Hand-over after the visit to a firm that rents out small automation cells

They want a three-axis SCARA robot arm that their customers can hire by the month for packing and light assembly. The tool need not turn. They and two similar firms would take 400 a year.

What it has to do:
- Reach 800 mm with 5 kg, gripper included. Also work down to 350 mm from the column's axis, over 220 degrees round it.
- Vertical stroke 250 mm. Push or pull 150 N at any reach, hanging weight included.
- Swing the tool at 2.5 m/s at full reach, lift at 800 mm/s, and repeat within 0.1 mm.

What it has to fit:
- Their stands have a 220 mm square top plate with M10 threads on a 160 mm square and two 8 mm dowels 172 mm apart. The foot stays inside the plate.
- Their grippers clamp on a 20 mm round shank, 20 mm deep, with a set screw half-way. They need two 4 mm air lines, signals and 24 V at half an amp near the tool.
- Our control cabinet, with three servo drives, feeds it from 230 V, 10 A.

How it gets treated:
- Two people lift it on and off, so 35 kg at most.
- It rides in vans, and new users drive it into its ends of travel at full speed. Such a crash may cost only cheap wear parts. Nothing along the arm may snag.
- It may stand unplugged for six months and must still know its position.
- The load may not drop when power fails. Guarded cell, ISO 10218-1.
- Dusty halls, wiped with a damp cloth, never hosed.

Cost aim: 4,000 euros to build, without the cabinet.

Our side: we are a turning and milling shop. The longest travel on our mills is 650 mm, and two fitters will build all of them.

---

**What the loads come to**

Both arm joints turn about vertical axes, so weight never loads their motors. It loads their bearings. Stretched out with 5 kg, I estimate 124 N m of tilt at the shoulder. The bare arm makes 85 N m of that. If the lift pulls with 180 N, the tilt is 85 + 180 × 0.8 = 229 N m, and the shoulder bearing has to stand it.

For the turning motion I estimate 11.4 kg m² about the shoulder, the motor's rotor included, and 1.1 kg m² about the elbow.

**Cables outside or inside**

A hose arched from the column to the outer arm is cheap and lets both joints use solid gearboxes. It is also the first thing a van door tears off. I take the lines through both joints, and pay for hollow strain wave reducers. These have no backlash to speak of, which 0.1 mm at 800 mm also asks for. Each brings its own crossed roller bearing: 258 N m of tilt at the shoulder and 187 N m at the elbow.

The links are 475 and 325 mm. With the elbow bent 140 degrees, the tool works 308 mm from the column's axis.

**A shoulder drive that fits the stand**

A catalogue servo beside the axis, with a belt, would be the simple choice. Two 51 mm pulleys need 51 mm between centres, so a 60 mm servo's corner reaches 86 mm from the axis. With a 7 mm wall the column is 187 mm across, and its root fillet runs into the seats of the floor bolts. So a frameless 85 mm motor sits on the axis, in a 160 mm column.

The drive gives 1.5 A × 0.75 N m/A × 80 × 0.7 = 63 N m, and 137 N m at peak. The peak gives 137 / 11.4 = 12 rad/s², so full speed takes about a third of a second. At 3,000 rpm the shoulder turns at 225 degrees a second, which is 3.1 m/s at the tool.

**Two ordinary servos in the outer arm**

The outer arm has room beside its axes, so cost decides for 60 mm catalogue servos with 1 to 1 toothed belts. The elbow gets 400 W and a 50 to 1 reducer: 1.6 A × 0.45 × 50 × 0.7 = 25 N m, 56 N m at peak, and 360 degrees a second. The peak gives 56 / 1.1 = 51 rad/s².

For the lift, a rail with a separate screw needs a carriage, a bracket and two alignments. A ball screw spline does both jobs with one 20 mm shaft, which is also the shank for the grippers. A rotary nut lifts it and a fixed spline nut guides it. With 20 mm lead, the 200 W servo gives 0.64 × 2π / 0.02 × 0.9 = 180 N and 1,000 mm/s. The load and quill weigh 56 N, which is 0.18 N m at the motor. A spring-applied brake in that motor has to hold them. The hinges need no brake; without power, relays short their windings.

**An extruded beam between two hubs**

A cast inner arm needs one more large pattern with a core. An extrusion die gives a closed box straight away, and the cost aim favours it. The 6063 section is 130 × 63 mm, with a second moment of 1.8 million mm⁴. Uncut, it lets the tool sag 150 × (800³ − 325³) / (3 × 69,000 × 1.79 million) = 0.19 mm under 150 N. Openings and bearings add to this. It is 580 mm long and the outer arm's casting 464 mm, so both fit our mills.

C45 hubs join the beam to the reducers. Each is centred by its pilot and clocked by a diamond pin. The outer rings and hubs are chrome plated, because they stay bare and get wiped.

**Ends of travel that may be hit**

The driven ranges are ±130 and ±140 degrees, and each hinge meets polyurethane buffers 3 degrees later. At full speed the shoulder holds ½ × 11.4 × 3.93² = 88 J and the elbow ½ × 1.1 × 6.28² = 22 J. I expect up to 20 kN on the shoulder's 12 mm pin and up to 6 kN at the elbow. The pin therefore stands in a steel plate inside the beam. The quill's two collars carry 6 mm buffers, and circlips back them, so that a slipping clamp cannot release the shaft. All buffers are cut from sheet and are renewed after a crash.

**Eight lines that twist**

Two motor cables, two encoder cables, a signal cable, an earth wire and two air tubes make a loose bundle 12 mm across. They fill 36% of the elbow's 17 mm sleeve. Acetal sleeves keep them off the fast input shafts. Slack bows in the beam and an arch over the elbow leave 540 and 585 mm free between clips. The twist is then 130 / 0.54 = 240 degrees a metre, against a rating of 360. The cables end in latched plugs that pass the sleeves, so a worn harness can be replaced without cutting.

A lithium cell behind a hatch in the pedestal keeps the encoders' turn counts. It lasts 1,200 mAh / 0.1 mA = 12,000 hours.

**Castings, mouldings and sheet**

The pedestal and the outer arm's chassis are A356 sand castings. At 400 a year a die would not pay. They have 1 degree of outside draft, and 2 mm of stock on most faces that we machine. The pedestal is cast on its side round one core, and thickened behind its two side plates.

The cover, belly cover, end caps and panel guard are moulded in ABS V0, with 2 degrees of draft on their side walls. Here the tools do pay, since such rounded shells would take long to make from sheet. The base bracket, cable post and motor plates are 4 mm steel, laser cut and bent, thick enough to tap M4. One shape of motor plate serves both servos. The shoulder and elbow rings, the hubs, the rotor shaft and the driven pulleys are turned in our own shop.

Reducers, motors and their pulleys, encoders, screw spline, belts, connectors and fasteners are bought.

**Work for two fitters**

The shoulder drive is built on the bench and lowered into the pedestal as one unit. The inner arm gets its stops, hubs and sleeves on the bench too. It is bolted down through a round opening above the shoulder. The outer arm is complete with motors and belts before it is screwed on from below. The harness is then threaded from the outer arm to the base, widest plug first. The socket plate is plugged up 80 mm outside its window, and then closed.

Belts are tensioned by one screw each. A 6 mm gauge key in slots on hub and ring sets each hinge's zero. The panel's guard shares the panel's four screws and lifts off first. The user panel then passes edgewise through its window, so the cover lifts off with all leads inside it connected.

**Check against the brief**

- Reach and load: met, 800 mm and 5 kg. Inner limit: met, 308 mm. Sweep: met, 260 degrees. Stroke: met, 285 mm driven.
- Push and pull: met, 173 N after the quill's own weight, with 229 N m on a bearing for 258. When the lift accelerates at its peak I estimate 250 N m, and axial and radial load come on top, so the bearing's combined load and life have to be worked out, and the lift's peak lowered if they fail.
- Speeds: met for each axis alone, 3.1 m/s and 1,000 mm/s. With 5 kg both hinges cannot use their top speeds together; the controller has to plan within the torques.
- Repeatability: to be tested.
- Stand: met in size. The foot is 194 mm square, and the earth screw's head reaches 102 mm from the centre. But both dowel holes are round; one must become a slot, so that spread in the 172 mm cannot jam it.
- Gripper: met, with 21 mm of free shank and a flat from 4 to 16 mm above its tip. Air, signals and 24 V: met, 0.75 A at the panel.
- Supply: met, about 2 kVA at the cabinet, or 8.7 A.
- Mass: met, about 31 kg summed over the pieces. That is 3 kg more than the 28 kg I had estimated for this reach.
- Crash: to be tested. The shoulder bearing takes nearly the whole force of the pin, which is my main worry. Before release I have to work out its load, the pin, the stops' screws and the rotor's jolt through the reducer; longer buffers would ease them all, but must not fold.
- Snagging: missed at the gripper's leads. The harness runs inside. The panel's fittings stand up to 25 mm out, and I allow 50 mm for an angled plug on the tool socket, so a smooth guard 55 mm high stands round them. A straight plug would stick out of it, so the tool's lead must have an angled one. A gap toward the quill lets the leads out, but from there to the gripper they hang free. They have to follow the quill, so I ask the three firms: may they hang free at work, if they are unplugged for the van?
- Van ride: open. Away from the cabinet nothing locks the hinges, so a transport lock has to be added.
- Six months unplugged: met on paper with a fresh cell, 16 months. Repeated storage uses it up, so it has to be renewed in time.
- Power failure: the brake must hold 0.18 N m, but its torque isn't specified yet; its closing drop is to be tested. ISO 10218-1: to be assessed with the cabinet and the cell's guard. The panel's guard hides the lamp from the sides, so the cabinet has to show too that the drives are on.
- Dust and wiping: to be tested. Reducers and pedestal have O-rings and gaskets, but the cover's rim has no seal, and gaps stay open: 0.5 mm round the quill sleeve and 2 mm round the spline nut. The quill's steel grooves are bare too. Seals for the rim and both gaps, and wipers and rust protection for the quill, aren't in the model yet.
- Cost: not costed; 4,000 euros stays open until the bought parts are quoted and our own work is added. The extruded beam, catalogue servos, shared motor plate and sand castings serve it.
- Two fitters: not shown. 400 a year leaves about one fitter's day for each robot, so the assembly has to be timed.

design.py (build123d, millimetres) builds the pieces and their assembly, and ends with product, the parts list, where each made piece names the folder of its shop programs. Its other words: bodies: what moves as one, the first standing still; joins: how the copies of a body hold; joints: a tree, each at 0 in the pose drawn; stops: copies that meet at the end of a range; couples: gears, screws, belts and cables; cables: drawn only; order: each copy with the way it comes from, and how far; show: about six seconds of the product at work; stands: false if it is held, hung or bolted down; mounted: what a wall, door or bench holds; yearly: how many are made in a year; spec: the ratings, loads, sizes and flows of such a product; drives: what moves each axis; tools: tool points with their payload; unit: two parts of one bought reducer or screw; tolerances: datums, sizes and fits that matter, by piece. Part 1 of 4:

FILE: design.py
"""Three-axis SCARA robot of 800 mm reach, with its cables inside two hollow joints."""

import math
from functools import cache
from types import SimpleNamespace as Sizes

from build123d import *


# ---------------------------------------------------------------- axes
INNER_LINK = 475  # shoulder to elbow
OUTER_LINK = 325  # elbow to quill
SHOULDER_RANGE = 130
ELBOW_RANGE = 140
PEDESTAL_H = 275
ARM_Z = 311  # underside of the inner arm
CHASSIS_Z = 400  # underside of the outer arm
QUILL_Z = 194  # tool end of the quill

# ---------------------------------------------------------------- shop standards
PITCH = {3: 0.5, 4: 0.7, 5: 0.8, 6: 1, 8: 1.25, 10: 1.5}  # ISO 261 coarse threads
CLEAR = {3: 3.4, 4: 4.5, 5: 5.5, 6: 6.6, 10: 11}  # ISO 273 clearance holes
COUNTERBORE = {3: (6, 3.4), 4: (8, 4.4), 5: (9.5, 5.4), 6: (11, 6.6)}  # diameter and depth, for ISO 4762 heads
COUNTERSINK = {m: 2.24 * m for m in (3, 5)}  # for ISO 10642 heads
RUN_OUT = 2  # pitches that a blind hole is drilled past its thread
LEAD_IN = 0.5  # chamfer on spigots, bores and outer edges
PILOT_PLAY = 0.04  # comes off a spigot's diameter
DOWEL_D, DOWEL_L, DOWEL_SLIP = 4, 10, 4.02  # pressed at one end, a slip fit at the other
REAM_STOCK, REAM_RUN_OUT, DOWEL_PRESS = 0.2, 0.6, 0.02
CORD, GROOVE_W, GROOVE_DEEP = 2, 2.65, 1.6  # ISO 3601 O-rings and their grooves
CAST_DRAFT, POCKET_DRAFT, CAST_STOCK, CAST_FILLET = 1, 2, 2, 4
SHEET_T, SHEET_BEND = 4, 4  # steel brackets, thick enough to tap M4


def slope(degrees):
    return math.tan(math.radians(degrees))


def polar(radius, degrees):
    return radius * math.cos(math.radians(degrees)), radius * math.sin(math.radians(degrees))


def bolt_circle(d, count, start=0):
    return [polar(d / 2, start + k * 360 / count) for k in range(count)]


def corners(dx, dy, x=0, y=0):
    return [(x + i * dx / 2, y + j * dy / 2) for i, j in ((1, 1), (-1, 1), (-1, -1), (1, -1))]


def both_sides(*spots):
    return [(x, side * y) for x, y in spots for side in (1, -1)]


# ---------------------------------------------------------------- hollow strain wave reducers, sizes 25 and 20
J1 = Sizes(ratio=80, flange_d=115, flange_t=9, bolts=bolt_circle(102, 12), screw=4, hole=4.5, body_d=90, depth=27.5, output_z=21, input_z=-33.5,
           bore=29, shaft_d=35, seal_d=40, output_d=76, output_bolts=bolt_circle(57, 12), input_d=42, input_bolts=bolt_circle(35.5, 6),
           pin=polar(57 / 2, 45), keepers=bolt_circle(57, 2, 135))
J2 = Sizes(ratio=50, flange_d=95, flange_t=8, bolts=bolt_circle(84, 12), screw=3, hole=3.5, body_d=74, depth=25.5, output_z=19, input_z=-31.5,
           bore=21, shaft_d=26, seal_d=31, output_d=62, output_bolts=bolt_circle(46, 8), input_d=34, input_bolts=bolt_circle(27.5, 6),
           pin=polar(46 / 2, 67.5), keepers=bolt_circle(46, 2, 157.5))
OUTPUT_THREAD, INPUT_THREAD, OUTPUT_PIN_HOLE = 6, 4.5, 5  # depths of the M4 and M3 threads, and of the hole that clocks the hub
INPUT_PILOT, OUTPUT_PROUD = 3, 3  # how far a rotor or pulley reaches over the input end, and the output stands out of the housing

# ---------------------------------------------------------------- pedestal
FOOT_W, FOOT_T, FOOT_CORNER, FOOT_EDGE = 194, 19, 12, 2
FLOOR_BOLTS = corners(160, 160)
FLOOR_SEAT_D, FLOOR_SEAT_Z = 22, 14  # for ISO 7089 M10 washers
LOCATING_D, LOCATING_DEEP, LOCATING_HOLES = 8, 10, both_sides((0, 86))  # H7, for two dowels in the table
COLUMN_D, COLUMN_ROOT = 160, 11
COLUMN_WALL = 7
MOUTH_D, MOUTH_H = 126, 20  # both ends of the column's bore
FLAT_Y, PAD_Y, PAD_MARGIN = 70.5, 61, 6  # seat of the side plates, and the thickened wall behind it
PLATE_T, PLATE_RIM, PLATE_CORNER, WINDOW_CORNER, PLATE_GAP = 2, 10, 3, 8, 1
GASKET_T, GASKET_FITTED = 1, 0.8
HATCH = Sizes(w=72, h=72, z=101, side=-1)
SOCKET_PLATE = Sizes(w=72, h=116, z=108, side=1)  # on the far side
POWER_AT, SIGNAL_AT, AIR_IN_AT = (0, 4), (0, 33), [(-17, -36), (17, -36)]  # on that plate
SHELF = Sizes(w=50, h=27, foot=55, t=2, level=-18, unions=both_sides((18, 17)))  # behind that plate, under the nuts of its air unions
SHELF_SOCKETS = {4: [(27, y) for y in (-12, 0, 12)], 6: [(44, y) for y in (18, 6, -6)], 8: [(44, -18)]}  # by ways: motors, encoders, signals
EARTH_Z, EARTH_DEEP, EARTH_SEAT_D = 9, 12, 11  # earth screw in the foot's edge
BASE_COVER_D, BASE_RECESS_D, BASE_RECESS = 147, 148, 7
BASE_SCREWS, BASE_THREAD = bolt_circle(135, 4, 45), 9
BRACKET = Sizes(w=56, h=140, foot=30, screws=both_sides((20, 18)), clip_z=61)  # carries harness, cell and board
CELL_D, CELL_L, CELL_AT = 14.5, 25, (-8, 84)  # IEC ER14250
EARTH_STUDS = [(-20, 84), (20, 84)]  # from the power socket, and on to the inner arm
BOARD_T, BOARD_HOLE, BOARD_CORNER = 1.6, 3.2, 2
BATTERY_BOARD = Sizes(w=50, h=34, holes=corners(42, 26), z=119, cell_plug=(-8, -10), out_plug=(8, -10))

# ---------------------------------------------------------------- shoulder
RING_D, RING_H = 160, 22
RING_SEAT, RING_RECESS_D = 8, 116  # the reducer's seat
RING_PILOT, RING_PLAY, RING_NECK_D, RING_DROP = 12, 0.1, 124, 23  # below the pedestal's top
RING_GROOVE_Z, RING_BORE_GROOVE_Z = -6, 0
RING_BOLTS, RING_THREAD = bolt_circle(143, 8, 22.5), 12
RING_DOWEL = (-71.5, 0)
STOP_R, STOP_PIN_D, STOP_PIN_L, STOP_PIN_OUT = 72, 12, 40, 13
STOP_PLATE_L, STOP_PLATE_W, STOP_PLATE_H, STOP_PLATE_SCREWS = 46, 25, 20, both_sides((0, 16))  # holds the pin inside the arm
STOP_H, STOP_CORNER, STOP_THREAD = 12, 1, 12  # of both joints' steel stops and their buffers
# Buffers are cut from cast polyurethane rubber of 92 Shore A, and are renewed after a crash.
# The pin meets the shoulder's at 133 degrees. They are about as long as they are wide, so that they squeeze and do not fold.
SHOULDER_STOP = Sizes(r0=64, r1=80, angle=26, buffer_to=42, m=6, screws=[(STOP_R, 0), *both_sides(polar(STOP_R, 13))])
HOME_W, HOME_DEEP, HOME_REACH = 6, 4, 6  # slots in hub and ring, on the far side: a 6 x 8 gauge key enters both at the joint's zero
REDUCER_THREAD = 9.5  # under the flange screws of both reducers
HOUSING_D, HOUSING_L, HOUSING_FLANGE_D, HOUSING_FLANGE_T, HOUSING_PILOT = 102, 56, 122, 8, 2.5  # motor housing
HOUSING_BOLTS, HOUSING_THREAD = bolt_circle(112, 6, 15), 10
HOUSING_PLAY = 0.08  # H7/f7 in the ring, so that the tail bearing can centre it before it is tightened
STATOR_D, STATOR_BORE, STACK_L, WINDING_H, STATOR_RIM, STATOR_SLOTS = 85, 63, 23, 5.5, 2.2, 18  # frameless motor 85 x 23
ROTOR_BORE, ROTOR_OVER, ROTOR_POLES, AIR_GAP = 51, 2, 20, 0.6
STATOR_DROP, STATOR_SHOULDER_D, BOND_GAP = 18, 82.6, 0.04
SHAFT_COLLAR_D, SHAFT_BORE, SHAFT_WEB, BEARING_PRESS = 55, 42, 4, 0.015  # rotor shaft, with its bearing seat ground to m5
BEARING_BORE, BEARING_D, BEARING_W, BEARING_BALL, BEARING_BALLS = 50, 65, 7, 3.75, 28  # ISO 15 size 61810
BEARING_SHIELD = Sizes(t=0.3, inset=0.3, gap=0.2)  # one on each side keeps the grease in, and off the encoder below
SHIELD_T, SHIELD_PILOT, SHIELD_LIP_D, SHIELD_LIP_T = 10, 3, 61.5, 2  # end shield
BEARING_FLOAT = 0.4  # room under the outer ring, since the reducer locates the shaft
SHIELD_BOLTS, SHIELD_THREAD = bolt_circle(94, 6, 30), 8
LEAD_HOLE_D, LEAD_AT = 6.5, polar(37.5, 60)
ENCODER_D, ENCODER_H, ENCODER_BORE, ENCODER_RING_D, ENCODER_EAR_T = 68, 12, 48, 54, 3
ENCODER_BOLTS, ENCODER_THREAD = bolt_circle(78, 3), 6.5
HUB_WEB, HUB_RECESS_D, HUB_SPIGOT_H, HUB_PILOT_H = 7, 92, 3, 2.5
HUB_TOP = HUB_WEB + HUB_SPIGOT_H - 0.3  # the spigot stops short, so that the arm seats on the face
CLAMP_RING_W, CLAMP_RING_T = 10, 5  # keeps the heads of the hub screws out of the aluminium
HUB_DOWEL_L, HUB_DOWEL_OUT = 24, 4  # clocks clamp ring, arm, hub and reducer
DIAMOND_D, DIAMOND_L, DIAMOND_LAND, DIAMOND_ANGLE = 3.98, 4.5, 1, 30  # its end in the reducer, which leaves the centring to the hub's pilot
HUB_DOWEL_ZONE = 0.05  # position of its hole to that pilot
SHOULDER_HUB = Sizes(d=126, rim=5, spigot_d=44, home=90, unit=J1, sleeve_d=27, sleeve_bore=23, collar_d=33, sleeve_l=146)
ELBOW_HUB = Sizes(d=109, rim=8, spigot_d=34, home=-90, unit=J2, sleeve_d=19.6, sleeve_bore=17, collar_d=24, sleeve_l=79)
SLEEVE_TOP, SLEEVE_PLAY, SLEEVE_LIP = 7, 0.2, 1  # cable sleeves

# ---------------------------------------------------------------- inner arm
ARM_W, ARM_H, ARM_EDGE = 130, 63, 4
ARM_FROM, ARM_TO = -520, 60
ARM_STOCK = 0.5  # milled off both faces of the extrusion, so that the hubs' seats are flat and parallel
ARM_SKIN, ARM_CELL_W, ARM_CELL_CORNER = 8, 102, 4  # the extrusion's middle cell
SIDE_CELL_W, SIDE_CELL_H, SIDE_CELL_Y, SIDE_CELL_CORNER = 6, 34, 57.5, 2
END_SCREWS, END_THREAD = corners(115, 48), 10
END_CAP_EDGE, END_CAP_CROWN, END_CAP_ROUND, END_CAP_SEAT, END_CAP_SEAT_D = 5, 12, 3, 3.5, 8.4
SMALL_WALL, MOULD_DRAFT, BLEND = 2.5, 2, 0.8  # end caps, belly cover and panel guard; inside corners of the mouldings
TOP_OPENING_D = 96
TOP_CAP_D, TOP_CAP_H, TOP_CAP_ROUND, TOP_CAP_PILOT, TOP_CAP_HOLLOW_D, TOP_CAP_SKIN = 126, 8, 4, 3, 88, 3
TOP_CAP_SCREWS = bolt_circle(108, 4, 45)
LOW_CAP_L, LOW_CAP_W, LOW_CAP_T, LOW_CAP_X, LOW_CAP_CORNER, LOW_CAP_SKIN = 112, 84, 7, -458, 10, 3
LOW_CAP_SCREWS = corners(94, 66)
LOW_OPENING_L, LOW_OPENING_W, LOW_OPENING_CORNER = 92, 62, 14
LID_L, LID_W, LID_T, LID_CORNER, LID_PLAY, LID_X = 124, 68, 3, 8, 0.6, -260  # flush in the underside, with the harness's clip on its pad
LID_PAD_L, LID_PAD_W, LID_H, LID_THREAD = 100, 44, 12, 7
LID_SCREWS, LID_EARTHS = corners(112, 56), [(-38, -12), (38, 12)]
CLIP_D, CLIP_W, CLIP_T, CLIP_REACH = 12, 12, 1.4, 8  # nylon P-clips, a little under the bundle that they grip
CLIP_AXIS, CLIP_LEGS, CLIP_SCREW = CLIP_D / 2 + CLIP_T, 2 * CLIP_T + 0.2, CLIP_D / 2 + CLIP_REACH

# ---------------------------------------------------------------- elbow
# The M8 stop screw meets the elbow's buffers at 143 degrees.
ELBOW_STOP = Sizes(r0=56, r1=78, angle=12, buffer_to=31, m=5, screws=both_sides(polar(67, 5.5)))
STOP_WASHER = (8.4, 13, 4)  # lets the screw's head down to the middle of the buffers
ELBOW_RING_D, ELBOW_RING_H = 135, 10
ELBOW_RECESS_D, ELBOW_STEP_D, ELBOW_STEP_H, ELBOW_PILOT_D, ELBOW_PAD = 96, 109, 5, 100, 16
ELBOW_GROOVE_Z, ELBOW_RELIEF_D, ELBOW_RELIEF_H = 11, ELBOW_STEP_D + 1, ELBOW_STEP_H + 1
ELBOW_BOLTS, ELBOW_THREAD = bolt_circle(121, 8, 22.5), 9.5
ELBOW_DOWEL, STOP_SCREW_AT = (61, 0), (-61.5, 0)

# ---------------------------------------------------------------- outer arm, measured from the elbow and the chassis's underside
CHASSIS_H, NOSE_R, REAR_X, REAR_R, HALF_W = 65, 42, 97, 55, 73
CHASSIS_WALL, CHASSIS_REAR_WALL, CHASSIS_FLOOR = 6, 9, 10
BOSS_D, SEAT_CORNER = 12, 7
ELBOW_PAD_X, NOSE_PAD_X, SPLINE_SEAT_Z, SPLINE_SEAT_D = -68, -292, 20, 56
SERVICE_L, SERVICE_W, SERVICE_CORNER, SERVICE_X = 110, 36, 12, -215  # window under the lift belt
TOOLING_HOLES, TOOLING_SEAT_D, TOOLING_SEAT = both_sides((-121, 22), (-216, 29)), 15, 4.5  # hold the casting on the mill
BELT_PITCH, BELT_W, BELT_BACK, BELT_LAND = 5, 9, 1.17, 0.57  # HTD 5M
BELT_WAY_L, BELT_WAY_W, BELT_WAY_Z = 100, 55, 31  # milled between the cast bosses that flank the lift belt
BELT_TOOTH = [(0.6, 1.95), (1.3, 1.3), (1.55, 0)]  # half a tooth: along the belt, and below the land
TEETH, ELBOW_BELT_TEETH, LIFT_BELT_TEETH = 30, 65, 85
PULLEY_D, PULLEY_FLANGE_D, PULLEY_FACE, TOOTH_GAP, TOOTH_DEEP, TOOTH_TIP = 46.6, 51, 11, 3.2, 2.16, 0.45
PULLEY_Z = 34  # foot of the teeth of all four pulleys
DRIVEN_BORE = 21
ELBOW_PULLEY_WEB, NUT_PULLEY_WEB, NUT_PULLEY_FLANGE, NUT_PULLEY_RECESS_D = 8, 6, 3.5, 40
MOTOR_PULLEY_HUB_D, MOTOR_PULLEY_HUB, MOTOR_PULLEY_FLANGE, KEYWAY_DEEP = 33, 8, 1.5, 2.3
ELBOW_MOTOR_X = -(ELBOW_BELT_TEETH - TEETH) * BELT_PITCH / 2
LIFT_MOTOR_X = -OUTER_LINK + (LIFT_BELT_TEETH - TEETH) * BELT_PITCH / 2
SERVO_W, SERVO_FLANGE_T, SERVO_PILOT_D, SERVO_PILOT_H, SERVO_SHAFT_D, SERVO_SHAFT_L = 60, 6, 50, 3, 14, 30  # 60 mm servo flange
SERVO_BOLTS = bolt_circle(70, 4, 45)
SERVO_SHOULDER, PULLEY_SPACER = 3.5, (14, 20, 2)  # the motor pulley seats on the shaft's shoulder, through a DIN 988 ring
SERVO_FRONT, SERVO_REAR, SERVO_CAP, SERVO_BORE, SERVO_GAP_D, SERVO_WINDING = 16, 11, 24, 54, 30, 6
ELBOW_SERVO, LIFT_SERVO = Sizes(stack=36, brake=0), Sizes(stack=18, brake=35)
SERVO_CORNER, SERVO_RELIEF_D, SERVO_ENCODER_D, SERVO_ENCODER_H = 3, 9, 38, 18
FRONT_BEARING, REAR_BEARING = (15, 35, 11), (12, 28, 8)  # ISO 15 sizes 6202 and 6001
BRAKE_COIL, BRAKE_DISC_D, BRAKE_DISC_T, BRAKE_PLATE_T, UNIT_PLAY = 22, 46, 3, 4, 0.1
PLUG_W, PLUG_Y, PLUG_DROP = 12, 14, 10
KEY_W, KEY_L, KEY_DEEP, KEY_Z = 5, 20, 3, -18.5  # DIN 6885 A
DECK_Z, DECK_HALF_W, DECK_THREAD = 48, 44, 12  # seats of the motor plates
MOTOR_PLATE_L, MOTOR_PLATE_W, MOTOR_PLATE_T, MOTOR_PLATE_BEND, MOTOR_PLATE_CORNER = 62, 86, 4, 4, 4
MOTOR_SLOTS = [*both_sides((-14, 36.5)), (14, -36.5)]
SLOT_SLACK, SLOT_PULL = 8, 2  # the motor goes in so much nearer to the driven pulley, to get its flange into the belt, and can be drawn so far back
TAB_W, TAB_H, TENSION_Y, TENSION_H = 14, 40, 36, 33
BAR_T, BAR_L, BAR_H, BAR_X, BAR_SCREWS = 10, 86, 40, (ELBOW_MOTOR_X + LIFT_MOTOR_X) / 2, both_sides((0, 20))  # tension bar
POST = Sizes(x=14, z=58, w=56, h=86, foot=70, screws=both_sides((63, 18)), clip=(36, 76), earth=(0, 56))  # carries harness and board
JUNCTION_BOARD = Sizes(w=50, h=54, holes=corners(42, 46), x=33, harness_plug=(-14, 0), tool_plug=(-4, 0), brake_plug=(17, -10), panel_plug=(17, 7))

# ---------------------------------------------------------------- quill, measured from its own axis
QUILL_D, QUILL_BORE, QUILL_L, QUILL_LEAD, QUILL_PLAIN = 20, 14, 535, 20, 103
BALL_GROOVE_R, BALL_GROOVE_DEEP, SPLINE_GROOVE_R, SPLINE_GROOVE_DEEP = 1.7, 1.2, 1.5, 0.8
TOOL_END, TOOL_FLAT, TOOL_FLAT_Z, TOOL_FLAT_L = 21, 0.7, 4, 12  # the flat is closed below, so that a slack set screw still holds the tool
COLLAR_D, COLLAR_H, COLLAR_SLIT, COLLAR_SCREW_X, COLLAR_JAW = 34, 12, 1, 13.5, 4
COLLAR_RECESS_D, COLLAR_RECESS = 29, 3  # hides the circlip that backs the collar
COLLAR_BUFFER_D, COLLAR_BUFFER_H, QUILL_OVERRUN = 30, 6, 3  # a runaway of 9 J squeezes a buffer by half, with 7 kN; the circlip bears 17 kN
CIRCLIP = Sizes(groove_d=19, slot=1.3, t=1.2, back=2.6, lug=4, gap=3.6, hole=2)  # DIN 471 20 x 1.2
CIRCLIP_GROOVES = [TOOL_END + COLLAR_RECESS - CIRCLIP.slot, QUILL_L - COLLAR_RECESS]
SPLINE_D, SPLINE_L, SPLINE_FLANGE_D, SPLINE_FLANGE_T, SPLINE_BOLTS = 32, 59, 54, 8, bolt_circle(43, 4, 45)
NUT_BODY_D, NUT_BODY_L, NUT_FLANGE_D, NUT_FLANGE_T, NUT_BOLTS = 48, 32, 64, 6, bolt_circle(56, 6, 30)
NUT_RACE_D, NUT_BALL, NUT_BALLS, NUT_BALL_ROWS, NUT_RECESS_D = 39.5, 3.5, 24, (-24, -4), 42  # the screw nut's own bearing
NUT_D, NUT_L, NUT_PULLEY_BOLTS, NUT_THREAD, NUT_PILOT = 38, 43, bolt_circle(31, 4, 45), 7, 2
NUT_FLOAT = 0.3  # in its bracket, so that the quill can centre it on the spline nut before it is tightened
NUT_Z = PULLEY_Z + PULLEY_FACE - NUT_PILOT
NUT_BRACKET_H, NUT_BRACKET_R, NUT_BRACKET_CORNER = 17, 35, 3
NUT_BRACKET_L, NUT_BRACKET_HALF_W, NUT_BRACKET_WAIST = 89, 38, (49, 11)
NUT_BRACKET_BOLTS, NUT_BRACKET_DOWELS, NUT_BRACKET_THREAD = both_sides((28, 32.5), (70, 32.5)), both_sides((81, 32.5)), 12
QUILL_SLEEVE_D, QUILL_SLEEVE_BORE, QUILL_SLEEVE_H, QUILL_SLEEVE_FLANGE_T, QUILL_SLEEVE_PILOT = 40, 22, 68, 4, 1.5

# ---------------------------------------------------------------- covers of the outer arm
COVER_H, COVER_WALL, COVER_EDGE, COVER_INSET, COVER_REAR_X = 161, 3, 14, 1, 93
COVER_SLOPE, CROWN_R, CROWN_X, BACK_R, BACK_X, BROW_R, BROW_X = 27, 400, -35, 78, 17, 45, -345
FLUTE_XS, FLUTE_D, FLUTE_IN, FLUTE_DRAFT, COVER_THREAD = (-276, -53), 11, 7, 1, 9
QUILL_HOLE_D = 41
GATE_X, GATE_W, GATE_LAP = COVER_REAR_X - REAR_R, 8, 2  # the cover's gate, under the outer edge of its rim on the far side
GATE_POCKET = Sizes(l=14, w=8, corner=2.5, deep=0.8, y=HALF_W - COVER_INSET - GATE_LAP - 0.2)  # in the chassis's rim, from y outward, for its vestige
PANEL_TILT, PANEL_SHIFT, PAD_RISE, PAD_RIM = 18, 6, 1, 5
PANEL_L, PANEL_W, PANEL_T, PANEL_CORNER, PANEL_SCREWS = 108, 58, 1.5, 5, corners(96, 46)
PANEL_WINDOW_L, PANEL_WINDOW_W = 82, 48  # the unscrewed panel goes through it edgewise, and the cover lifts off
PANEL_GUARD = Sizes(l=98, w=54, corner=20, h=55, lip=1, gap=28, gap_z=10, flare=6)  # higher than the fittings with an angled plug in
LAMP_AT, TOOL_SOCKET_AT, BUTTON_AT, AIR_OUT_AT = (-29, 0), (13, 6), (-2, -14), [(34, -14), (34, 14)]
BELLY_T, BELLY_NOSE_R, BELLY_REAR_X, BELLY_HALF_W, BELLY_CORNER = 10, 36, -109, 50, 10
KEEL_R, KEEL_H, KEEL_END_X, KEEL_STEP, BELLY_BOSS_D, BELLY_H, BELLY_HOLE_D = 26, 19, -195, 0.6, 47, 34, 36
BELLY_SCREWS, BELLY_NOTCH_D, BELLY_THREAD = both_sides((-322, 32), (-226, 38), (-134, 44)), 7, 6.5

# ---------------------------------------------------------------- panel fittings: thread, head, height above and depth below the panel
MAIN_SOCKET = Sizes(thread=20, pitch=1.5, head=25, high=20, deep=16, nut=24)  # M23 plugs
TOOL_SOCKET = Sizes(thread=16, pitch=1, head=20, high=25, deep=14, nut=19)
AIR_UNION = Sizes(thread=10, pitch=1, head=12, high=20, deep=18, nut=12)
LAMP = Sizes(thread=16, pitch=1, head=22, high=23, deep=12, nut=19)
BUTTON = Sizes(thread=12, pitch=0.75, head=14, high=10, deep=14, nut=14)
FITTING_PLAY, FITTING_NUT_T = 0.5, 3  # play in laser-cut holes

# ---------------------------------------------------------------- fasteners: head diameter, head height and key, by thread
HEADS = {"ISO4762": {3: (5.5, 3, 2.5), 4: (7, 4, 3), 5: (8.5, 5, 4), 6: (10, 6, 5), 8: (13, 8, 6), 10: (16, 10, 8)},
         "ISO7380": {3: (5.7, 1.65, 2), 4: (7.6, 2.2, 2.5), 5: (9.5, 2.75, 3)},
         "ISO10642": {3: (COUNTERSINK[3], 1.86, 2), 5: (COUNTERSINK[5], 3.1, 3)},
         "ISO4017": {4: (7, 2.8, 7)}}
WASHERS = {4: (4.3, 9, 0.8), 5: (5.3, 10, 1), 10: (10.5, 20, 2)}  # ISO 7089
LOCK_WASHER = (4.3, 8, 0.5)  # DIN 6798 A, pressed flat
STANDOFF = Sizes(m=3, af=5.5, h=8, thread=6, stud=4)
PILLAR = Sizes(m=4, af=7, h=15, thread=8, stud=8)  # holds the twisting harness off the base bracket
INSERT_D, INSERT_L, INSERT_FLANGE_D, INSERT_FLANGE_T = 4.5, 3, 6.4, 0.8  # M3; the knurl that bites beyond this diameter is left off
SET_SCREW_M, SET_SCREW_L = 5, 6  # ISO 4026
LUG_D, LUG_T, LUG_NECK, LUG_L, LUG_BARREL = 8.5, 0.8, 7, 12, 4  # crimped ring terminal

# ---------------------------------------------------------------- harness
# Its lines lie loose between the clips. They are fine-stranded ETFE cores in a sliding braid, with no jacket, rated for 360 degrees of twist a metre.
POWER_D, SIGNAL_D, AIR_TUBE_D, LEAD_D, PAIR_D, WIRE_D = 3.8, 3.6, 4, 3, 2, 1.2  # motors 4 x 0.5 mm2; encoders 6 and signals 8 x 0.2 mm2
LAY_R, HARNESS_BEND, HEADER_H = 4, 25, 7  # six lines lie on this radius round the seventh
EARTH_D, EARTH_LAY_R = 2, 5.8  # the earth wire, 1 mm2, lies in a groove between two of them
BEAM_TOP, BEAM_BOW, ARCH_TOP = 354, 30, 210  # the slack: a bow in each half of the inner arm, and an arch over the elbow
FOOT_BOW, SLACK_X, SLACK_Z = 30, 32, 60  # slack in the pedestal, for drawing the socket plate out: bows in the foot, and loops beside the shelf
WAY_PITCH, PLUG_T, PLUG_L, PLUG_KEY, PLUG_PLAY = 3, 7, 14, 1.5, 0.2  # two-row plugs, which pass the sleeves
SHELL_L, SHELL_WALL, SHELL_SEAT, SHELL_PLAY = 16, 1, 7, 0.3  # their sockets, which snap into the shelf
LATCH_W, LATCH_T, CATCH_H, CATCH_Z = 3, 0.8, 0.6, 3

# ---------------------------------------------------------------- heights that follow from the above
FLOOR_GRIP = FLOOR_SEAT_Z + WASHERS[10][2]
MOUTH_Z = PEDESTAL_H - MOUTH_H - 3 * CAST_STOCK
J1_SEAT_Z = PEDESTAL_H + RING_SEAT
HOUSING_Z = PEDESTAL_H - RING_DROP
SHIELD_Z = HOUSING_Z - HOUSING_L
STATOR_Z = HOUSING_Z - STATOR_DROP
SHAFT_Z = J1_SEAT_Z + J1.input_z
BEARING_Z = SHIELD_Z - SHIELD_T + SHIELD_LIP_T
ENCODER_Z = SHIELD_Z - SHIELD_T
NUT_SEAT_Z = CHASSIS_H + NUT_BRACKET_H
QUILL_UP = CHASSIS_Z + SPLINE_SEAT_Z + SPLINE_FLANGE_T - SPLINE_L - (QUILL_Z + TOOL_END + COLLAR_H + COLLAR_BUFFER_H)
QUILL_DOWN = QUILL_Z + QUILL_L - COLLAR_H - COLLAR_BUFFER_H - (CHASSIS_Z + NUT_SEAT_Z + NUT_FLANGE_T + QUILL_SLEEVE_H)

CUT = Mode.SUBTRACT
STANDING = (Align.CENTER, Align.CENTER, Align.MIN)
CENTRE = [(0, 0)]


# ================================================================ features that the pieces share
def disc(d, z0, z1, mode=Mode.ADD, at=CENTRE):
    """A round step or bore between two heights, at each of the spots."""
    with Locations(*[(x, y, min(z0, z1)) for x, y in at]):
        Cylinder(d / 2, abs(z1 - z0), align=STANDING, mode=mode)


def tap_holes(spots, m, z, deep):
    """Blind threads from the face at z; deep is negative downward."""
    disc(m, z, z + deep, CUT, spots)
    disc(m - PITCH[m], z, z + deep + math.copysign(RUN_OUT * PITCH[m], deep), CUT, spots)


def dowel_holes(spots, d, z, deep):
    """Blind and reamed, with the drilled hole running on under the reamer."""
    disc(d, z, z + deep, CUT, spots)
    disc(round(d - REAM_STOCK, 1), z, z + deep + math.copysign(REAM_RUN_OUT, deep), CUT, spots)


def sunk_holes(spots, m, head_z, far_z):
    """Clearance holes with a counterbore in the face at head_z."""
    d, deep = COUNTERBORE[m]
    disc(CLEAR[m], head_z, far_z, CUT, spots)
    disc(d, head_z, head_z + math.copysign(deep, far_z - head_z), CUT, spots)


def countersunk_holes(spots, m, thick):
    """Clearance holes, countersunk in the underside."""
    with Locations(*[Location((x, y, 0), (180, 0, 0)) for x, y in spots]):
        CounterSinkHole(CLEAR[m] / 2, COUNTERSINK[m] / 2, thick, 90)


def home_slot(r0, r1, angle, z, deep):
    """Radial, from its round end at r0 out through the rim at r1."""
    with BuildSketch(Plane.XY.offset(z), mode=Mode.PRIVATE) as slot:
        with Locations(polar((r0 + r1 + HOME_W) / 2, angle)):
            SlotOverall(r1 + HOME_W - r0, HOME_W, rotation=angle)
    extrude(slot.sketch, deep, mode=CUT)


def hexagon(across_flats, z0, z1, mode=Mode.ADD):
    with BuildSketch(Plane.XY.offset(z0), mode=Mode.PRIVATE) as outline:
        RegularPolygon(across_flats / 2, 6, major_radius=False)
    extrude(outline.sketch, z1 - z0, dir=(0, 0, 1), mode=mode)


def rims(builder, *where):
    """The round edges at each (diameter, height)."""
    return [e for e in builder.edges().filter_by(GeomType.CIRCLE)
            if any(abs(2 * e.radius - d) < 1e-3 and abs(e.arc_center.Z - z) < 1e-3 for d, z in where)]


def cut_edges(builder, plane):
    """The edges on a plane that the last cut has left."""
    return [e for e in builder.edges(Select.LAST) if all(abs(plane.to_local_coords(e @ t).Z) < 1e-3 for t in (0, 0.5, 1))]


def rounded(length, width, corner, z=0, x=0, y=0):
    with BuildSketch(Plane.XY.offset(z)) as outline:
        with Locations((x, y)):
            RectangleRounded(length, width, corner)
    return outline.sketch


def tapered(length, width, corner, z0, z1, draft, x=0, y=0):
    """A block with rounded corners that has these sizes at z0 and narrows by its draft toward z1."""
    less = abs(z1 - z0) * slope(draft)
    with BuildPart() as block:
        loft([rounded(length, width, corner, z0, x, y), rounded(length - 2 * less, width - 2 * less, corner - less, z1, x, y)], ruled=True)
    return block.part


def sector(r0, r1, half_angle):
    with BuildSketch() as plan:
        with BuildLine():
            outer = CenterArc((0, 0), r1, -half_angle, 2 * half_angle)
            inner = CenterArc((0, 0), r0, -half_angle, 2 * half_angle)
            Line(outer @ 0, inner @ 0)
            Line(outer @ 1, inner @ 1)
        make_face()
        fillet(plan.vertices(), STOP_CORNER)
    return plan.sketch


def stop_block(stop):
    with BuildPart() as block:
        extrude(sector(stop.r0, stop.r1, stop.angle), STOP_H, dir=(0, 0, 1))
        sunk_holes(stop.screws, stop.m, STOP_H, 0)
    return block.part


def stop_buffer(stop):
    """One is glued to each end of the block."""
    with BuildPart() as buffer:
        extrude(sector(stop.r0, stop.r1, (stop.buffer_to - stop.angle) / 2), STOP_H, dir=(0, 0, 1))
    return buffer.part


def teardrop(nose_r, rear_x, half_w, rear_r, inset, z):
    """Plan of the outer arm's shells: round about the quill, and widening to two rounded rear corners."""
    cx, cy = rear_x - rear_r, half_w - rear_r
    flank = 90 + math.degrees(math.atan2(cy, cx + OUTER_LINK) + math.asin((rear_r - nose_r) / math.hypot(cx + OUTER_LINK, cy)))
    with BuildSketch(Plane.XY.offset(z)) as plan:
        with BuildLine():
            nose = CenterArc((-OUTER_LINK, 0), nose_r - inset, flank, 360 - 2 * flank)
            near = CenterArc((cx, -cy), rear_r - inset, -flank, flank)
            far = CenterArc((cx, cy), rear_r - inset, 0, flank)
            for a, b in ((nose, near), (near, far), (far, nose)):
                Line(a @ 1, b @ 0)
        make_face()
    return plan.sketch


def half_width(x):
    """Of the chassis's rim, along its straight flank."""
    cx, cy = REAR_X - REAR_R, HALF_W - REAR_R
    lean = math.atan2(cy, cx + OUTER_LINK) + math.asin((REAR_R - NOSE_R) / math.hypot(cx + OUTER_LINK, cy))
    return NOSE_R / math.cos(lean) + (x + OUTER_LINK) * math.tan(lean)


def on_quill(spots):
    return [(x - OUTER_LINK, y) for x, y in spots]


def plate_screws(plate):
    return corners(plate.w - PLATE_RIM, plate.h - PLATE_RIM)


def side_plane(plate, y):
    """On the pedestal's side, looking outward, with its own y upward."""
    return Plane((0, plate.side * y, plate.z), x_dir=(-plate.side, 0, 0), z_dir=(0, plate.side, 0))


COVER_SCREWS = both_sides(*[(x, round(half_width(x) - FLUTE_IN)) for x in FLUTE_XS])
DECK_SCREWS = [(LIFT_MOTOR_X + x, y) for x, y in MOTOR_SLOTS] + [(ELBOW_MOTOR_X - x, -y) for x, y in MOTOR_SLOTS]
DECK_BAR_SCREWS = [(BAR_X + x, y) for x, y in BAR_SCREWS]
POST_SCREWS = [(POST.x + x, y) for x, y in POST.screws]
EARTH_X = -FOOT_W / 2 + 1
PAD_PLANE = (Pos(CROWN_X, 0, COVER_H - CROWN_R) * Rot(0, -PANEL_TILT, 0) * Pos(PANEL_SHIFT, 0, CROWN_R + PAD_RISE))


# ================================================================ pedestal
def pedestal_outside(stock=0):
    """The casting's skin, with stock on both ends. It is parted on y = 0, so one half is drawn with its draft and then mirrored."""
    half, lean = FOOT_W / 2, FOOT_W / 2 * slope(CAST_DRAFT)
    with BuildPart() as body:
        with BuildSketch(Plane.XY.offset(-FOOT_T)) as foot:
            Polygon((half + lean, -half), (half - lean, half), (lean - half, half), (-half - lean, -half), align=None)
            fillet(foot.vertices(), FOOT_CORNER)
        extrude(amount=3 * FOOT_T)
        split(bisect_by=Plane((0, 0, FOOT_T), z_dir=(0, slope(CAST_DRAFT), 1)), keep=Keep.BOTTOM)
        fillet(body.faces().sort_by(Axis.Z)[-1].edges(), FOOT_EDGE)
        disc(COLUMN_D, 0, PEDESTAL_H + 3 * stock)
        fillet([e for e in body.edges().filter_by(GeomType.ELLIPSE) if abs(math.hypot((e @ 0.5).X, (e @ 0.5).Y) - COLUMN_D / 2) < 0.01], COLUMN_ROOT)
        split(bisect_by=Plane((0, half, -stock), z_dir=(0, -slope(CAST_DRAFT) * bool(stock), 1)), keep=Keep.TOP)
        if stock:
            split(bisect_by=Plane((0, COLUMN_D / 2, PEDESTAL_H + stock), z_dir=(0, slope(CAST_DRAFT), 1)), keep=Keep.BOTTOM)
        split(bisect_by=Plane.XZ, keep=Keep.BOTTOM)
        if not stock:
            chamfer([e for e in body.edges().group_by(Axis.Z)[0] if abs(e.center().Y) > 1], LEAD_IN)
        mirror(about=Plane.XZ)
    return body.part


def pedestal_room(z0, z1):
    """The cored bore, with a collar at each end and a flat pad behind each side plate."""
    r, mouth = COLUMN_D / 2 - COLUMN_WALL, MOUTH_D / 2 - CAST_STOCK
    with BuildPart() as room:
        with BuildSketch(Plane.XZ) as section:
            Polygon((0, z0), (mouth, z0), (mouth, FOOT_T), (r, FOOT_T + r - mouth), (r, PEDESTAL_H - MOUTH_H - 2 * (r - mouth)),
                    (mouth, PEDESTAL_H - MOUTH_H), (mouth, z1), (0, z1), align=None)
            fillet([v for v in section.vertices() if abs(v.X - r) < 0.01], 2 * CAST_FILLET)
        revolve(axis=Axis.Z)
        for plate in (HATCH, SOCKET_PLATE):
            half, ramp = plate.h / 2 + PAD_MARGIN, r - PAD_Y + 1
            with BuildSketch(Plane.YZ):
                with Locations((plate.side * (PAD_Y + ramp / 2), plate.z)):
                    Trapezoid(2 * (half + ramp / 2), ramp, math.degrees(math.atan(2)), rotation=plate.side * 90)
            extrude(amount=r, both=True, mode=CUT)
            fillet(room.edges(Select.NEW), CAST_FILLET)
    return room.part


def make_pedestal():
    with BuildPart() as pedestal:
        add(pedestal_outside())
        chamfer(rims(pedestal, (COLUMN_D, PEDESTAL_H)), LEAD_IN)
        add(pedestal_room(0, PEDESTAL_H), mode=CUT)
        disc(MOUTH_D, MOUTH_Z, PEDESTAL_H, CUT)  # takes the shoulder ring
        chamfer(rims(pedestal, (MOUTH_D, PEDESTAL_H)), 2 * LEAD_IN)
        tap_holes(RING_BOLTS, 6, PEDESTAL_H, -RING_THREAD)
        dowel_holes([RING_DOWEL], DOWEL_D - DOWEL_PRESS, PEDESTAL_H, -DOWEL_L / 2)
        disc(CLEAR[10], 0, FOOT_T, CUT, FLOOR_BOLTS)
        disc(FLOOR_SEAT_D, FLOOR_SEAT_Z, FOOT_T, CUT, FLOOR_BOLTS)
        dowel_holes(LOCATING_HOLES, LOCATING_D, 0, LOCATING_DEEP)
        disc(BASE_RECESS_D, 0, BASE_RECESS, CUT)
        chamfer(rims(pedestal, (BASE_RECESS_D, 0)), LEAD_IN)
        tap_holes(BASE_SCREWS, 4, BASE_RECESS, BASE_THREAD)
        for plate in (HATCH, SOCKET_PLATE):
            seat = side_plane(plate, FLAT_Y)
            with Locations(seat):
                Box(COLUMN_D, plate.h + 2 * PLATE_GAP, COLUMN_D / 2, align=STANDING, mode=CUT)
                disc(4, 0, PAD_Y - FLAT_Y, CUT, plate_screws(plate))
            with BuildPart(mode=CUT):  # breaks the edges of the flat's two ledges
                with BuildSketch(Plane.XZ):
                    with Locations(*[(COLUMN_D / 2, plate.z + way * (plate.h / 2 + PLATE_GAP)) for way in (1, -1)]):
                        RegularPolygon(LEAD_IN, 4)
                revolve(axis=Axis.Z)
                split(bisect_by=seat, keep=Keep.TOP)
            extrude(seat * rounded(plate.w - 2 * PLATE_RIM, plate.h - 2 * PLATE_RIM, WINDOW_CORNER), PAD_Y - FLAT_Y - 1, mode=CUT)
            chamfer(cut_edges(pedestal, seat), LEAD_IN)
        with Locations(Plane((EARTH_X, 0, EARTH_Z), z_dir=(-1, 0, 0))):
            disc(EARTH_SEAT_D, 0, 2, CUT)
            tap_holes(CENTRE, 5, 0, -EARTH_DEEP)
    return pedestal.part


def side_plate(plate, thickness):
    with BuildPart() as sheet:
        extrude(rounded(plate.w, plate.h, PLATE_CORNER), thickness)
        disc(CLEAR[4], 0, thickness, CUT, plate_screws(plate))
    return sheet.part


def side_gasket(plate):
    with BuildPart() as gasket:
        add(side_plate(plate, GASKET_T))
        extrude(rounded(plate.w - 2 * PLATE_RIM, plate.h - 2 * PLATE_RIM, WINDOW_CORNER), GASKET_T, mode=CUT)
    return gasket.part


def make_hatch():
    return side_plate(HATCH, PLATE_T)


def make_hatch_gasket():
    return side_gasket(HATCH)


def make_socket_plate():
    with BuildPart() as plate:
        add(side_plate(SOCKET_PLATE, PLATE_T))
        disc(MAIN_SOCKET.thread + FITTING_PLAY, 0, PLATE_T, CUT, [POWER_AT, SIGNAL_AT])
        disc(AIR_UNION.thread + FITTING_PLAY, 0, PLATE_T, CUT, AIR_IN_AT)
    return plate.part


def make_socket_gasket():
    return side_gasket(SOCKET_PLATE)


BRACKET_Y = -CLIP_AXIS - PILLAR.h
BASE_BRACKET_SCREWS = [(y, BRACKET_Y - x) for x, y in BRACKET.screws]


def make_base_cover():
    with BuildPart() as cover:
        disc(BASE_COVER_D, 0, SHEET_T)
        disc(CLEAR[4], 0, SHEET_T, CUT, BASE_SCREWS)
        disc(4, 0, SHEET_T, CUT, BASE_BRACKET_SCREWS)
    return cover.part


def bent_angle(reach, height, width, thickness, bend):
    """One bend: the foot runs along +x and the leg along +z, with their outer faces on z = 0 and x = 0."""
    with BuildPart() as angle:
        with BuildSketch(Plane.XZ) as section:
            Polygon((0, 0), (reach, 0), (reach, thickness), (thickness, thickness), (thickness, height), (0, height), align=None)
            fillet(section.vertices().sort_by_distance((0, 0, 0))[0], bend + thickness)
            fillet(section.vertices().sort_by_distance((thickness, thickness, 0))[0], bend)
        extrude(amount=width / 2, both=True)
        ends = angle.edges().filter_by(Axis.Z).group_by(Axis.X)[-1] + angle.edges().filter_by(Axis.X).group_by(Axis.Z)[-1]
        fillet(ends, PLATE_CORNER)
    return angle.part


CELL_CLIP_AT = (CELL_AT[0] + CELL_D / 2 + CLIP_REACH, CELL_AT[1])
BRACKET_THREADS = {4: [(-CLIP_SCREW, BRACKET.clip_z), CELL_CLIP_AT, *EARTH_STUDS], 3: [(y, BATTERY_BOARD.z + z) for y, z in BATTERY_BOARD.holes]}


def make_base_bracket():
    with BuildPart() as bracket:
        add(bent_angle(BRACKET.foot, BRACKET.h, BRACKET.w, SHEET_T, SHEET_BEND))
        disc(CLEAR[4], 0, SHEET_T, CUT, BRACKET.screws)
        with Locations(Plane.YZ):
            for m, spots in BRACKET_THREADS.items():
                disc(m, 0, SHEET_T, CUT, spots)
    return bracket.part


def plug_width(ways):
    return WAY_PITCH * ways / 2 + 1


def make_plug_shelf():
    with BuildPart() as shelf:
        add(bent_angle(SHELF.foot, SHELF.h, SHELF.w, SHELF.t, SHELF.t))
        for ways, spots in SHELF_SOCKETS.items():
            with Locations(*spots):
                Box(plug_width(ways) + 2 * SHELL_WALL + SHELL_PLAY, PLUG_T + 2 * SHELL_WALL + SHELL_PLAY, SHELF.t, align=STANDING, mode=CUT)
        with Locations(Plane.YZ):
            disc(AIR_UNION.thread + FITTING_PLAY, 0, SHELF.t, CUT, [(y, z) for z, y in SHELF.unions])
    return shelf.part


def bare_board(board):
    with BuildPart() as laminate:
        extrude(rounded(board.w, board.h, BOARD_CORNER), BOARD_T)
        disc(BOARD_HOLE, 0, BOARD_T, CUT, board.holes)
    return laminate.part


def make_battery_board():
    return bare_board(BATTERY_BOARD)


# ================================================================ shoulder
def make_shoulder_ring():
    pilot = MOUTH_D - RING_PLAY
    with BuildPart() as ring:
        disc(RING_D, 0, RING_H)
        disc(pilot, -RING_PILOT, 0)
        disc(RING_NECK_D, -RING_DROP, 0)
        disc(J1.body_d, -RING_DROP, RING_H, CUT)
        disc(RING_RECESS_D, RING_SEAT, RING_H, CUT)
        chamfer(rims(ring, (RING_D, 0), (RING_D, RING_H), (pilot, -RING_PILOT), (RING_NECK_D, -RING_DROP), (J1.body_d, -RING_DROP),
                     (J1.body_d, RING_SEAT), (RING_RECESS_D, RING_H)), LEAD_IN)
        with BuildSketch(Plane.XZ):  # O-ring grooves
            with Locations((pilot / 2, RING_GROOVE_Z), (J1.body_d / 2, RING_BORE_GROOVE_Z)):
                Rectangle(2 * GROOVE_DEEP, GROOVE_W)
        revolve(axis=Axis.Z, mode=CUT)
        sunk_holes(RING_BOLTS, 6, RING_H, 0)
        tap_holes(J1.bolts, J1.screw, RING_SEAT, -REDUCER_THREAD)
        tap_holes(SHOULDER_STOP.screws, SHOULDER_STOP.m, RING_H, -STOP_THREAD)
        home_slot(RING_RECESS_D / 2 - HOME_W, RING_D / 2, 90, RING_H, -HOME_DEEP)
        tap_holes(HOUSING_BOLTS, 4, -RING_DROP, HOUSING_THREAD)
        dowel_holes([RING_DOWEL], DOWEL_SLIP, 0, DOWEL_L / 2 + 1)
    return ring.part


def make_shoulder_stop():
    return stop_block(SHOULDER_STOP)


def make_shoulder_buffer():
    return stop_buffer(SHOULDER_STOP)


def make_motor_housing():
    pilot, bore = J1.body_d - HOUSING_PLAY, STATOR_D + BOND_GAP
    with BuildPart() as housing:
        disc(HOUSING_D, -HOUSING_L, 0)
        disc(HOUSING_FLANGE_D, -HOUSING_FLANGE_T, 0)
        disc(pilot, 0, HOUSING_PILOT)
        disc(STATOR_SHOULDER_D, -HOUSING_L, HOUSING_PILOT, CUT)
        disc(bore, -HOUSING_L, -STATOR_DROP, CUT)
        chamfer(rims(housing, (pilot, HOUSING_PILOT), (HOUSING_FLANGE_D, 0), (HOUSING_FLANGE_D, -HOUSING_FLANGE_T),
                     (HOUSING_D, -HOUSING_L), (bore, -HOUSING_L)), LEAD_IN)
        disc(CLEAR[4], -HOUSING_FLANGE_T, 0, CUT, HOUSING_BOLTS)
        tap_holes(SHIELD_BOLTS, 3, -HOUSING_L, SHIELD_THREAD)
    return housing.part


def make_rotor_shaft(grinding_stock=0):
    rotor_z, bearing_z, end_z = STATOR_Z + ROTOR_OVER - SHAFT_Z, BEARING_Z - SHAFT_Z, ENCODER_Z - ENCODER_H - SHAFT_Z
    rotor_d, seat_d, encoder_d = ROTOR_BORE - BOND_GAP, BEARING_BORE + BEARING_PRESS + 2 * grinding_stock, ENCODER_BORE - BOND_GAP
    with BuildPart() as shaft:
        disc(SHAFT_COLLAR_D, rotor_z, INPUT_PILOT)
        disc(rotor_d, bearing_z + BEARING_W, rotor_z)
        disc(seat_d, bearing_z + LEAD_IN, rotor_z)
        disc(encoder_d, end_z, rotor_z)
        disc(J1.bore, end_z, INPUT_PILOT, CUT)
        disc(J1.input_d, 0, INPUT_PILOT, CUT)
        disc(SHAFT_BORE, end_z, -SHAFT_WEB, CUT)
        chamfer(rims(shaft, (SHAFT_COLLAR_D, INPUT_PILOT), (J1.input_d, INPUT_PILOT), (seat_d, bearing_z + LEAD_IN), (encoder_d, end_z), (SHAFT_BORE, end_z)), LEAD_IN)
        disc(CLEAR[3], -SHAFT_WEB, 0, CUT, J1.input_bolts)
    return shaft.part


def make_end_shield():
    with BuildPart() as shield:
        disc(HOUSING_D, -SHIELD_T, 0)
        disc(STATOR_D, 0, SHIELD_PILOT)
        disc(SHIELD_LIP_D, -SHIELD_T, SHIELD_PILOT, CUT)
        disc(BEARING_D, SHIELD_LIP_T - BEARING_FLOAT - SHIELD_T, SHIELD_PILOT, CUT)
        chamfer(rims(shield, (STATOR_D, SHIELD_PILOT), (BEARING_D, SHIELD_PILOT), (HOUSING_D, 0), (HOUSING_D, -SHIELD_T)), LEAD_IN)
        disc(CLEAR[3], -SHIELD_T, 0, CUT, SHIELD_BOLTS)
        disc(LEAD_HOLE_D, -SHIELD_T, SHIELD_PILOT, CUT, [LEAD_AT])
        tap_holes(ENCODER_BOLTS, 3, -SHIELD_T, ENCODER_THREAD)
    return shield.part


def joint_hub(hub):
    """Between a reducer's output, on z = 0, and the inner arm. Its rim hides the reducer's screws."""
    top, spigot, pilot = HUB_TOP, hub.spigot_d - PILOT_PLAY, hub.unit.output_d
    with BuildPart() as ring:
        disc(hub.d, -hub.rim, HUB_WEB)
        disc(spigot, HUB_WEB, top)
        disc(HUB_RECESS_D, -hub.rim, -HUB_PILOT_H, CUT)
        disc(pilot, -HUB_PILOT_H, 0, CUT)
        disc(hub.unit.shaft_d + 1.5, -HUB_PILOT_H, 1.5, CUT)  # clears the input shaft
        disc(hub.sleeve_d + SLEEVE_PLAY, 0, top, CUT)
        disc(hub.collar_d + SLEEVE_PLAY, HUB_WEB, top, CUT)
        chamfer(rims(ring, (hub.d, -hub.rim), (hub.d, HUB_WEB), (spigot, top), (HUB_RECESS_D, -hub.rim), (pilot, -HUB_PILOT_H)), LEAD_IN)
        disc(CLEAR[4], 0, HUB_WEB, CUT, hub.unit.output_bolts)
        disc(DOWEL_D - DOWEL_PRESS, 0, HUB_WEB, CUT, [hub.unit.pin])
        disc(3, 0, HUB_WEB, CUT, hub.unit.keepers)
        home_slot(hub.d / 2 - HOME_REACH, hub.d / 2, hub.home, -hub.rim, HOME_DEEP)
    return ring.part


def make_shoulder_hub():
    return joint_hub(SHOULDER_HUB)


def make_elbow_hub():
    return joint_hub(ELBOW_HUB)

def clamp_ring(unit):
    """Two M3 keep it, the hub and the sleeve on the arm until the joint is bolted up."""
    middle = 2 * math.hypot(*unit.output_bolts[0])
    with BuildPart() as ring:
        disc(middle + CLAMP_RING_W, 0, CLAMP_RING_T)
        disc(middle - CLAMP_RING_W, 0, CLAMP_RING_T, CUT)
        disc(CLEAR[4], 0, CLAMP_RING_T, CUT, [*unit.output_bolts, unit.pin])
        disc(CLEAR[3], 0, CLAMP_RING_T, CUT, unit.keepers)
    return ring.part


def make_shoulder_clamp_ring():
    return clamp_ring(J1)


def make_elbow_clamp_ring():
    return clamp_ring(J2)


def cable_sleeve(hub):
    """Keeps the harness off the fast input shaft. Its collar, under z = 0, is shut in between hub and arm."""
    with BuildPart() as sleeve:
        disc(hub.sleeve_d, -hub.sleeve_l, SLEEVE_TOP)
        disc(hub.collar_d, -HUB_SPIGOT_H, 0)
        disc(hub.sleeve_bore, -hub.sleeve_l, SLEEVE_TOP, CUT)
        fillet(rims(sleeve, (hub.sleeve_bore, SLEEVE_TOP), (hub.sleeve_bore, -hub.sleeve_l)), SLEEVE_LIP)
    return sleeve.part


def make_shoulder_sleeve():
    return cable_sleeve(SHOULDER_HUB)


def make_elbow_sleeve():
    return cable_sleeve(ELBOW_HUB)


# ================================================================ inner arm
def at_elbow(spots):
    """The elbow's hub and reducer stand upside down on the arm."""
    return [(x - INNER_LINK, -y) for x, y in spots]


ARM_AXIS = Plane((0, 0, ARM_H / 2), x_dir=(0, 1, 0), z_dir=(1, 0, 0))
ARM_LID_SCREWS = [(LID_X + x, y) for x, y in LID_SCREWS]
ARM_STOP_SCREWS = [(x - STOP_R, y) for x, y in STOP_PLATE_SCREWS]
ARM_LOW_SCREWS = [(LOW_CAP_X + x, y) for x, y in LOW_CAP_SCREWS]


def arm_section():
    with BuildSketch() as section:
        RectangleRounded(ARM_W, ARM_H + 2 * ARM_STOCK, ARM_EDGE)
        RectangleRounded(ARM_CELL_W, ARM_H - 2 * ARM_SKIN, ARM_CELL_CORNER, mode=CUT)
        with Locations((SIDE_CELL_Y, 0), (-SIDE_CELL_Y, 0)):
            RectangleRounded(SIDE_CELL_W, SIDE_CELL_H, SIDE_CELL_CORNER, mode=CUT)
    return section.sketch


def make_inner_arm():
    with BuildPart() as arm:
        extrude(ARM_AXIS.offset(ARM_FROM) * arm_section(), ARM_TO - ARM_FROM)
        split(bisect_by=Plane.XY, keep=Keep.TOP)
        split(bisect_by=Plane.XY.offset(ARM_H), keep=Keep.BOTTOM)
        with BuildSketch(Plane.XZ) as side:  # breaks the sawn ends above and below
            with Locations(((ARM_FROM + ARM_TO) / 2, ARM_H / 2)):
                Rectangle(ARM_TO - ARM_FROM, ARM_H)
            chamfer(side.vertices(), LEAD_IN)
        extrude(amount=ARM_W, both=True, mode=Mode.INTERSECT)
        for hub, spot, face, inward in ((SHOULDER_HUB, CENTRE, 0, 1), (ELBOW_HUB, at_elbow(CENTRE), ARM_H, -1)):
            disc(hub.spigot_d, face, face + inward * HUB_SPIGOT_H, CUT, spot)
            disc(hub.sleeve_d + SLEEVE_PLAY, face, face + inward * ARM_SKIN, CUT, spot)
            chamfer(rims(arm, (hub.spigot_d, face)), LEAD_IN)
        for unit, place, z in ((J1, list, 0), (J2, at_elbow, ARM_H - ARM_SKIN)):
            disc(CLEAR[4], z, z + ARM_SKIN, CUT, place(unit.output_bolts))
            disc(CLEAR[3], z, z + ARM_SKIN, CUT, place(unit.keepers))
            disc(DOWEL_SLIP, z, z + ARM_SKIN, CUT, place([unit.pin]))
        disc(STOP_PIN_D + DOWEL_SLIP - DOWEL_D, 0, ARM_SKIN, CUT, [(-STOP_R, 0)])
        disc(TOP_OPENING_D, ARM_H / 2, ARM_H, CUT)
        chamfer(rims(arm, (TOP_OPENING_D, ARM_H)), LEAD_IN)
        extrude(rounded(LOW_OPENING_L, LOW_OPENING_W, LOW_OPENING_CORNER, x=LOW_CAP_X), ARM_H / 2, mode=CUT)
        chamfer(cut_edges(arm, Plane.XY), LEAD_IN)
        disc(4, ARM_H - ARM_SKIN, ARM_H, CUT, TOP_CAP_SCREWS)
        disc(4, 0, ARM_SKIN, CUT, ARM_LOW_SCREWS)
        extrude(rounded(LID_L, LID_W, LID_CORNER, x=LID_X), LID_T, mode=CUT)
        chamfer(cut_edges(arm, Plane.XY), LEAD_IN)
        extrude(rounded(LID_PAD_L, LID_PAD_W, LID_CORNER, x=LID_X), ARM_H / 2, mode=CUT)
        chamfer(cut_edges(arm, Plane.XY.offset(LID_T)), LEAD_IN)
        disc(3, 0, ARM_SKIN, CUT, ARM_LID_SCREWS)
        disc(ELBOW_STOP.m, ARM_H - ARM_SKIN, ARM_H, CUT, at_elbow(ELBOW_STOP.screws))
        countersunk_holes(ARM_STOP_SCREWS, 5, ARM_SKIN)
        with Locations(ARM_AXIS):
            tap_holes(END_SCREWS, 4, ARM_TO, -END_THREAD)
            tap_holes(END_SCREWS, 4, ARM_FROM, END_THREAD)
    return arm.part


def end_cap_body(wall):
    """The bowed skin of an end cap, or with a wall the room inside it."""
    rise = END_CAP_CROWN - END_CAP_EDGE
    bow = ((ARM_W / 2) ** 2 + rise**2) / (2 * rise)
    with BuildPart() as body:
        add(tapered(ARM_W - 2 * wall, ARM_H - 2 * wall, ARM_EDGE - wall / 2, 0, END_CAP_CROWN + 1, MOULD_DRAFT))
        with Locations((0, 0, END_CAP_CROWN - bow)):
            Cylinder(bow - wall, 2 * ARM_H, rotation=(90, 0, 0), mode=Mode.INTERSECT)
        fillet([e for e in body.edges() if e.bounding_box().min.Z > 1], END_CAP_ROUND - wall * 0.8)
        if wall:
            with Locations(*END_SCREWS):  # screw bosses
                Cone(END_CAP_SEAT_D / 2 + wall, END_CAP_SEAT_D / 2 + wall + END_CAP_CROWN * slope(MOULD_DRAFT), END_CAP_CROWN, align=STANDING, mode=CUT)
        else:
            with Locations(*[(x, y, END_CAP_SEAT) for x, y in END_SCREWS]):
                Cone(END_CAP_SEAT_D / 2, END_CAP_SEAT_D / 2 + END_CAP_CROWN * slope(MOULD_DRAFT), END_CAP_CROWN, align=STANDING, mode=CUT)
    return body.part


def end_cap_openings():
    with BuildPart() as openings:
        disc(CLEAR[4], 0, END_CAP_SEAT, at=END_SCREWS)
    return openings.part


def make_end_cap():
    with BuildPart() as cap:
        add(end_cap_body(0))
        add(end_cap_body(SMALL_WALL), mode=CUT)
        add(end_cap_openings(), mode=CUT)
    return cap.part


def make_shoulder_cap():
    pilot = TOP_OPENING_D - 0.4
    with BuildPart() as cap:
        disc(TOP_CAP_D, 0, TOP_CAP_H)
        fillet(rims(cap, (TOP_CAP_D, TOP_CAP_H)), TOP_CAP_ROUND)
        disc(pilot, -TOP_CAP_PILOT, 0)
        chamfer(rims(cap, (pilot, -TOP_CAP_PILOT)), LEAD_IN)
        disc(TOP_CAP_HOLLOW_D, -TOP_CAP_PILOT, TOP_CAP_H - TOP_CAP_SKIN, CUT)
        sunk_holes(TOP_CAP_SCREWS, 4, TOP_CAP_H, 0)
    return cap.part


def make_elbow_cap():
    with BuildPart() as cap:
        extrude(rounded(LOW_CAP_L, LOW_CAP_W, LOW_CAP_CORNER), LOW_CAP_T)
        chamfer(cap.edges().group_by(Axis.Z)[-1], 2 * LEAD_IN)
        extrude(rounded(LOW_OPENING_L, LOW_OPENING_W, LOW_OPENING_CORNER), LOW_CAP_T - LOW_CAP_SKIN, mode=CUT)
        sunk_holes(LOW_CAP_SCREWS, 4, LOW_CAP_T, 0)
    return cap.part


LID_THREADS = [(0, CLIP_SCREW), *LID_EARTHS]


def lid_outline(length, width):
    return rounded(length - LID_PLAY, width - LID_PLAY, LID_CORNER)
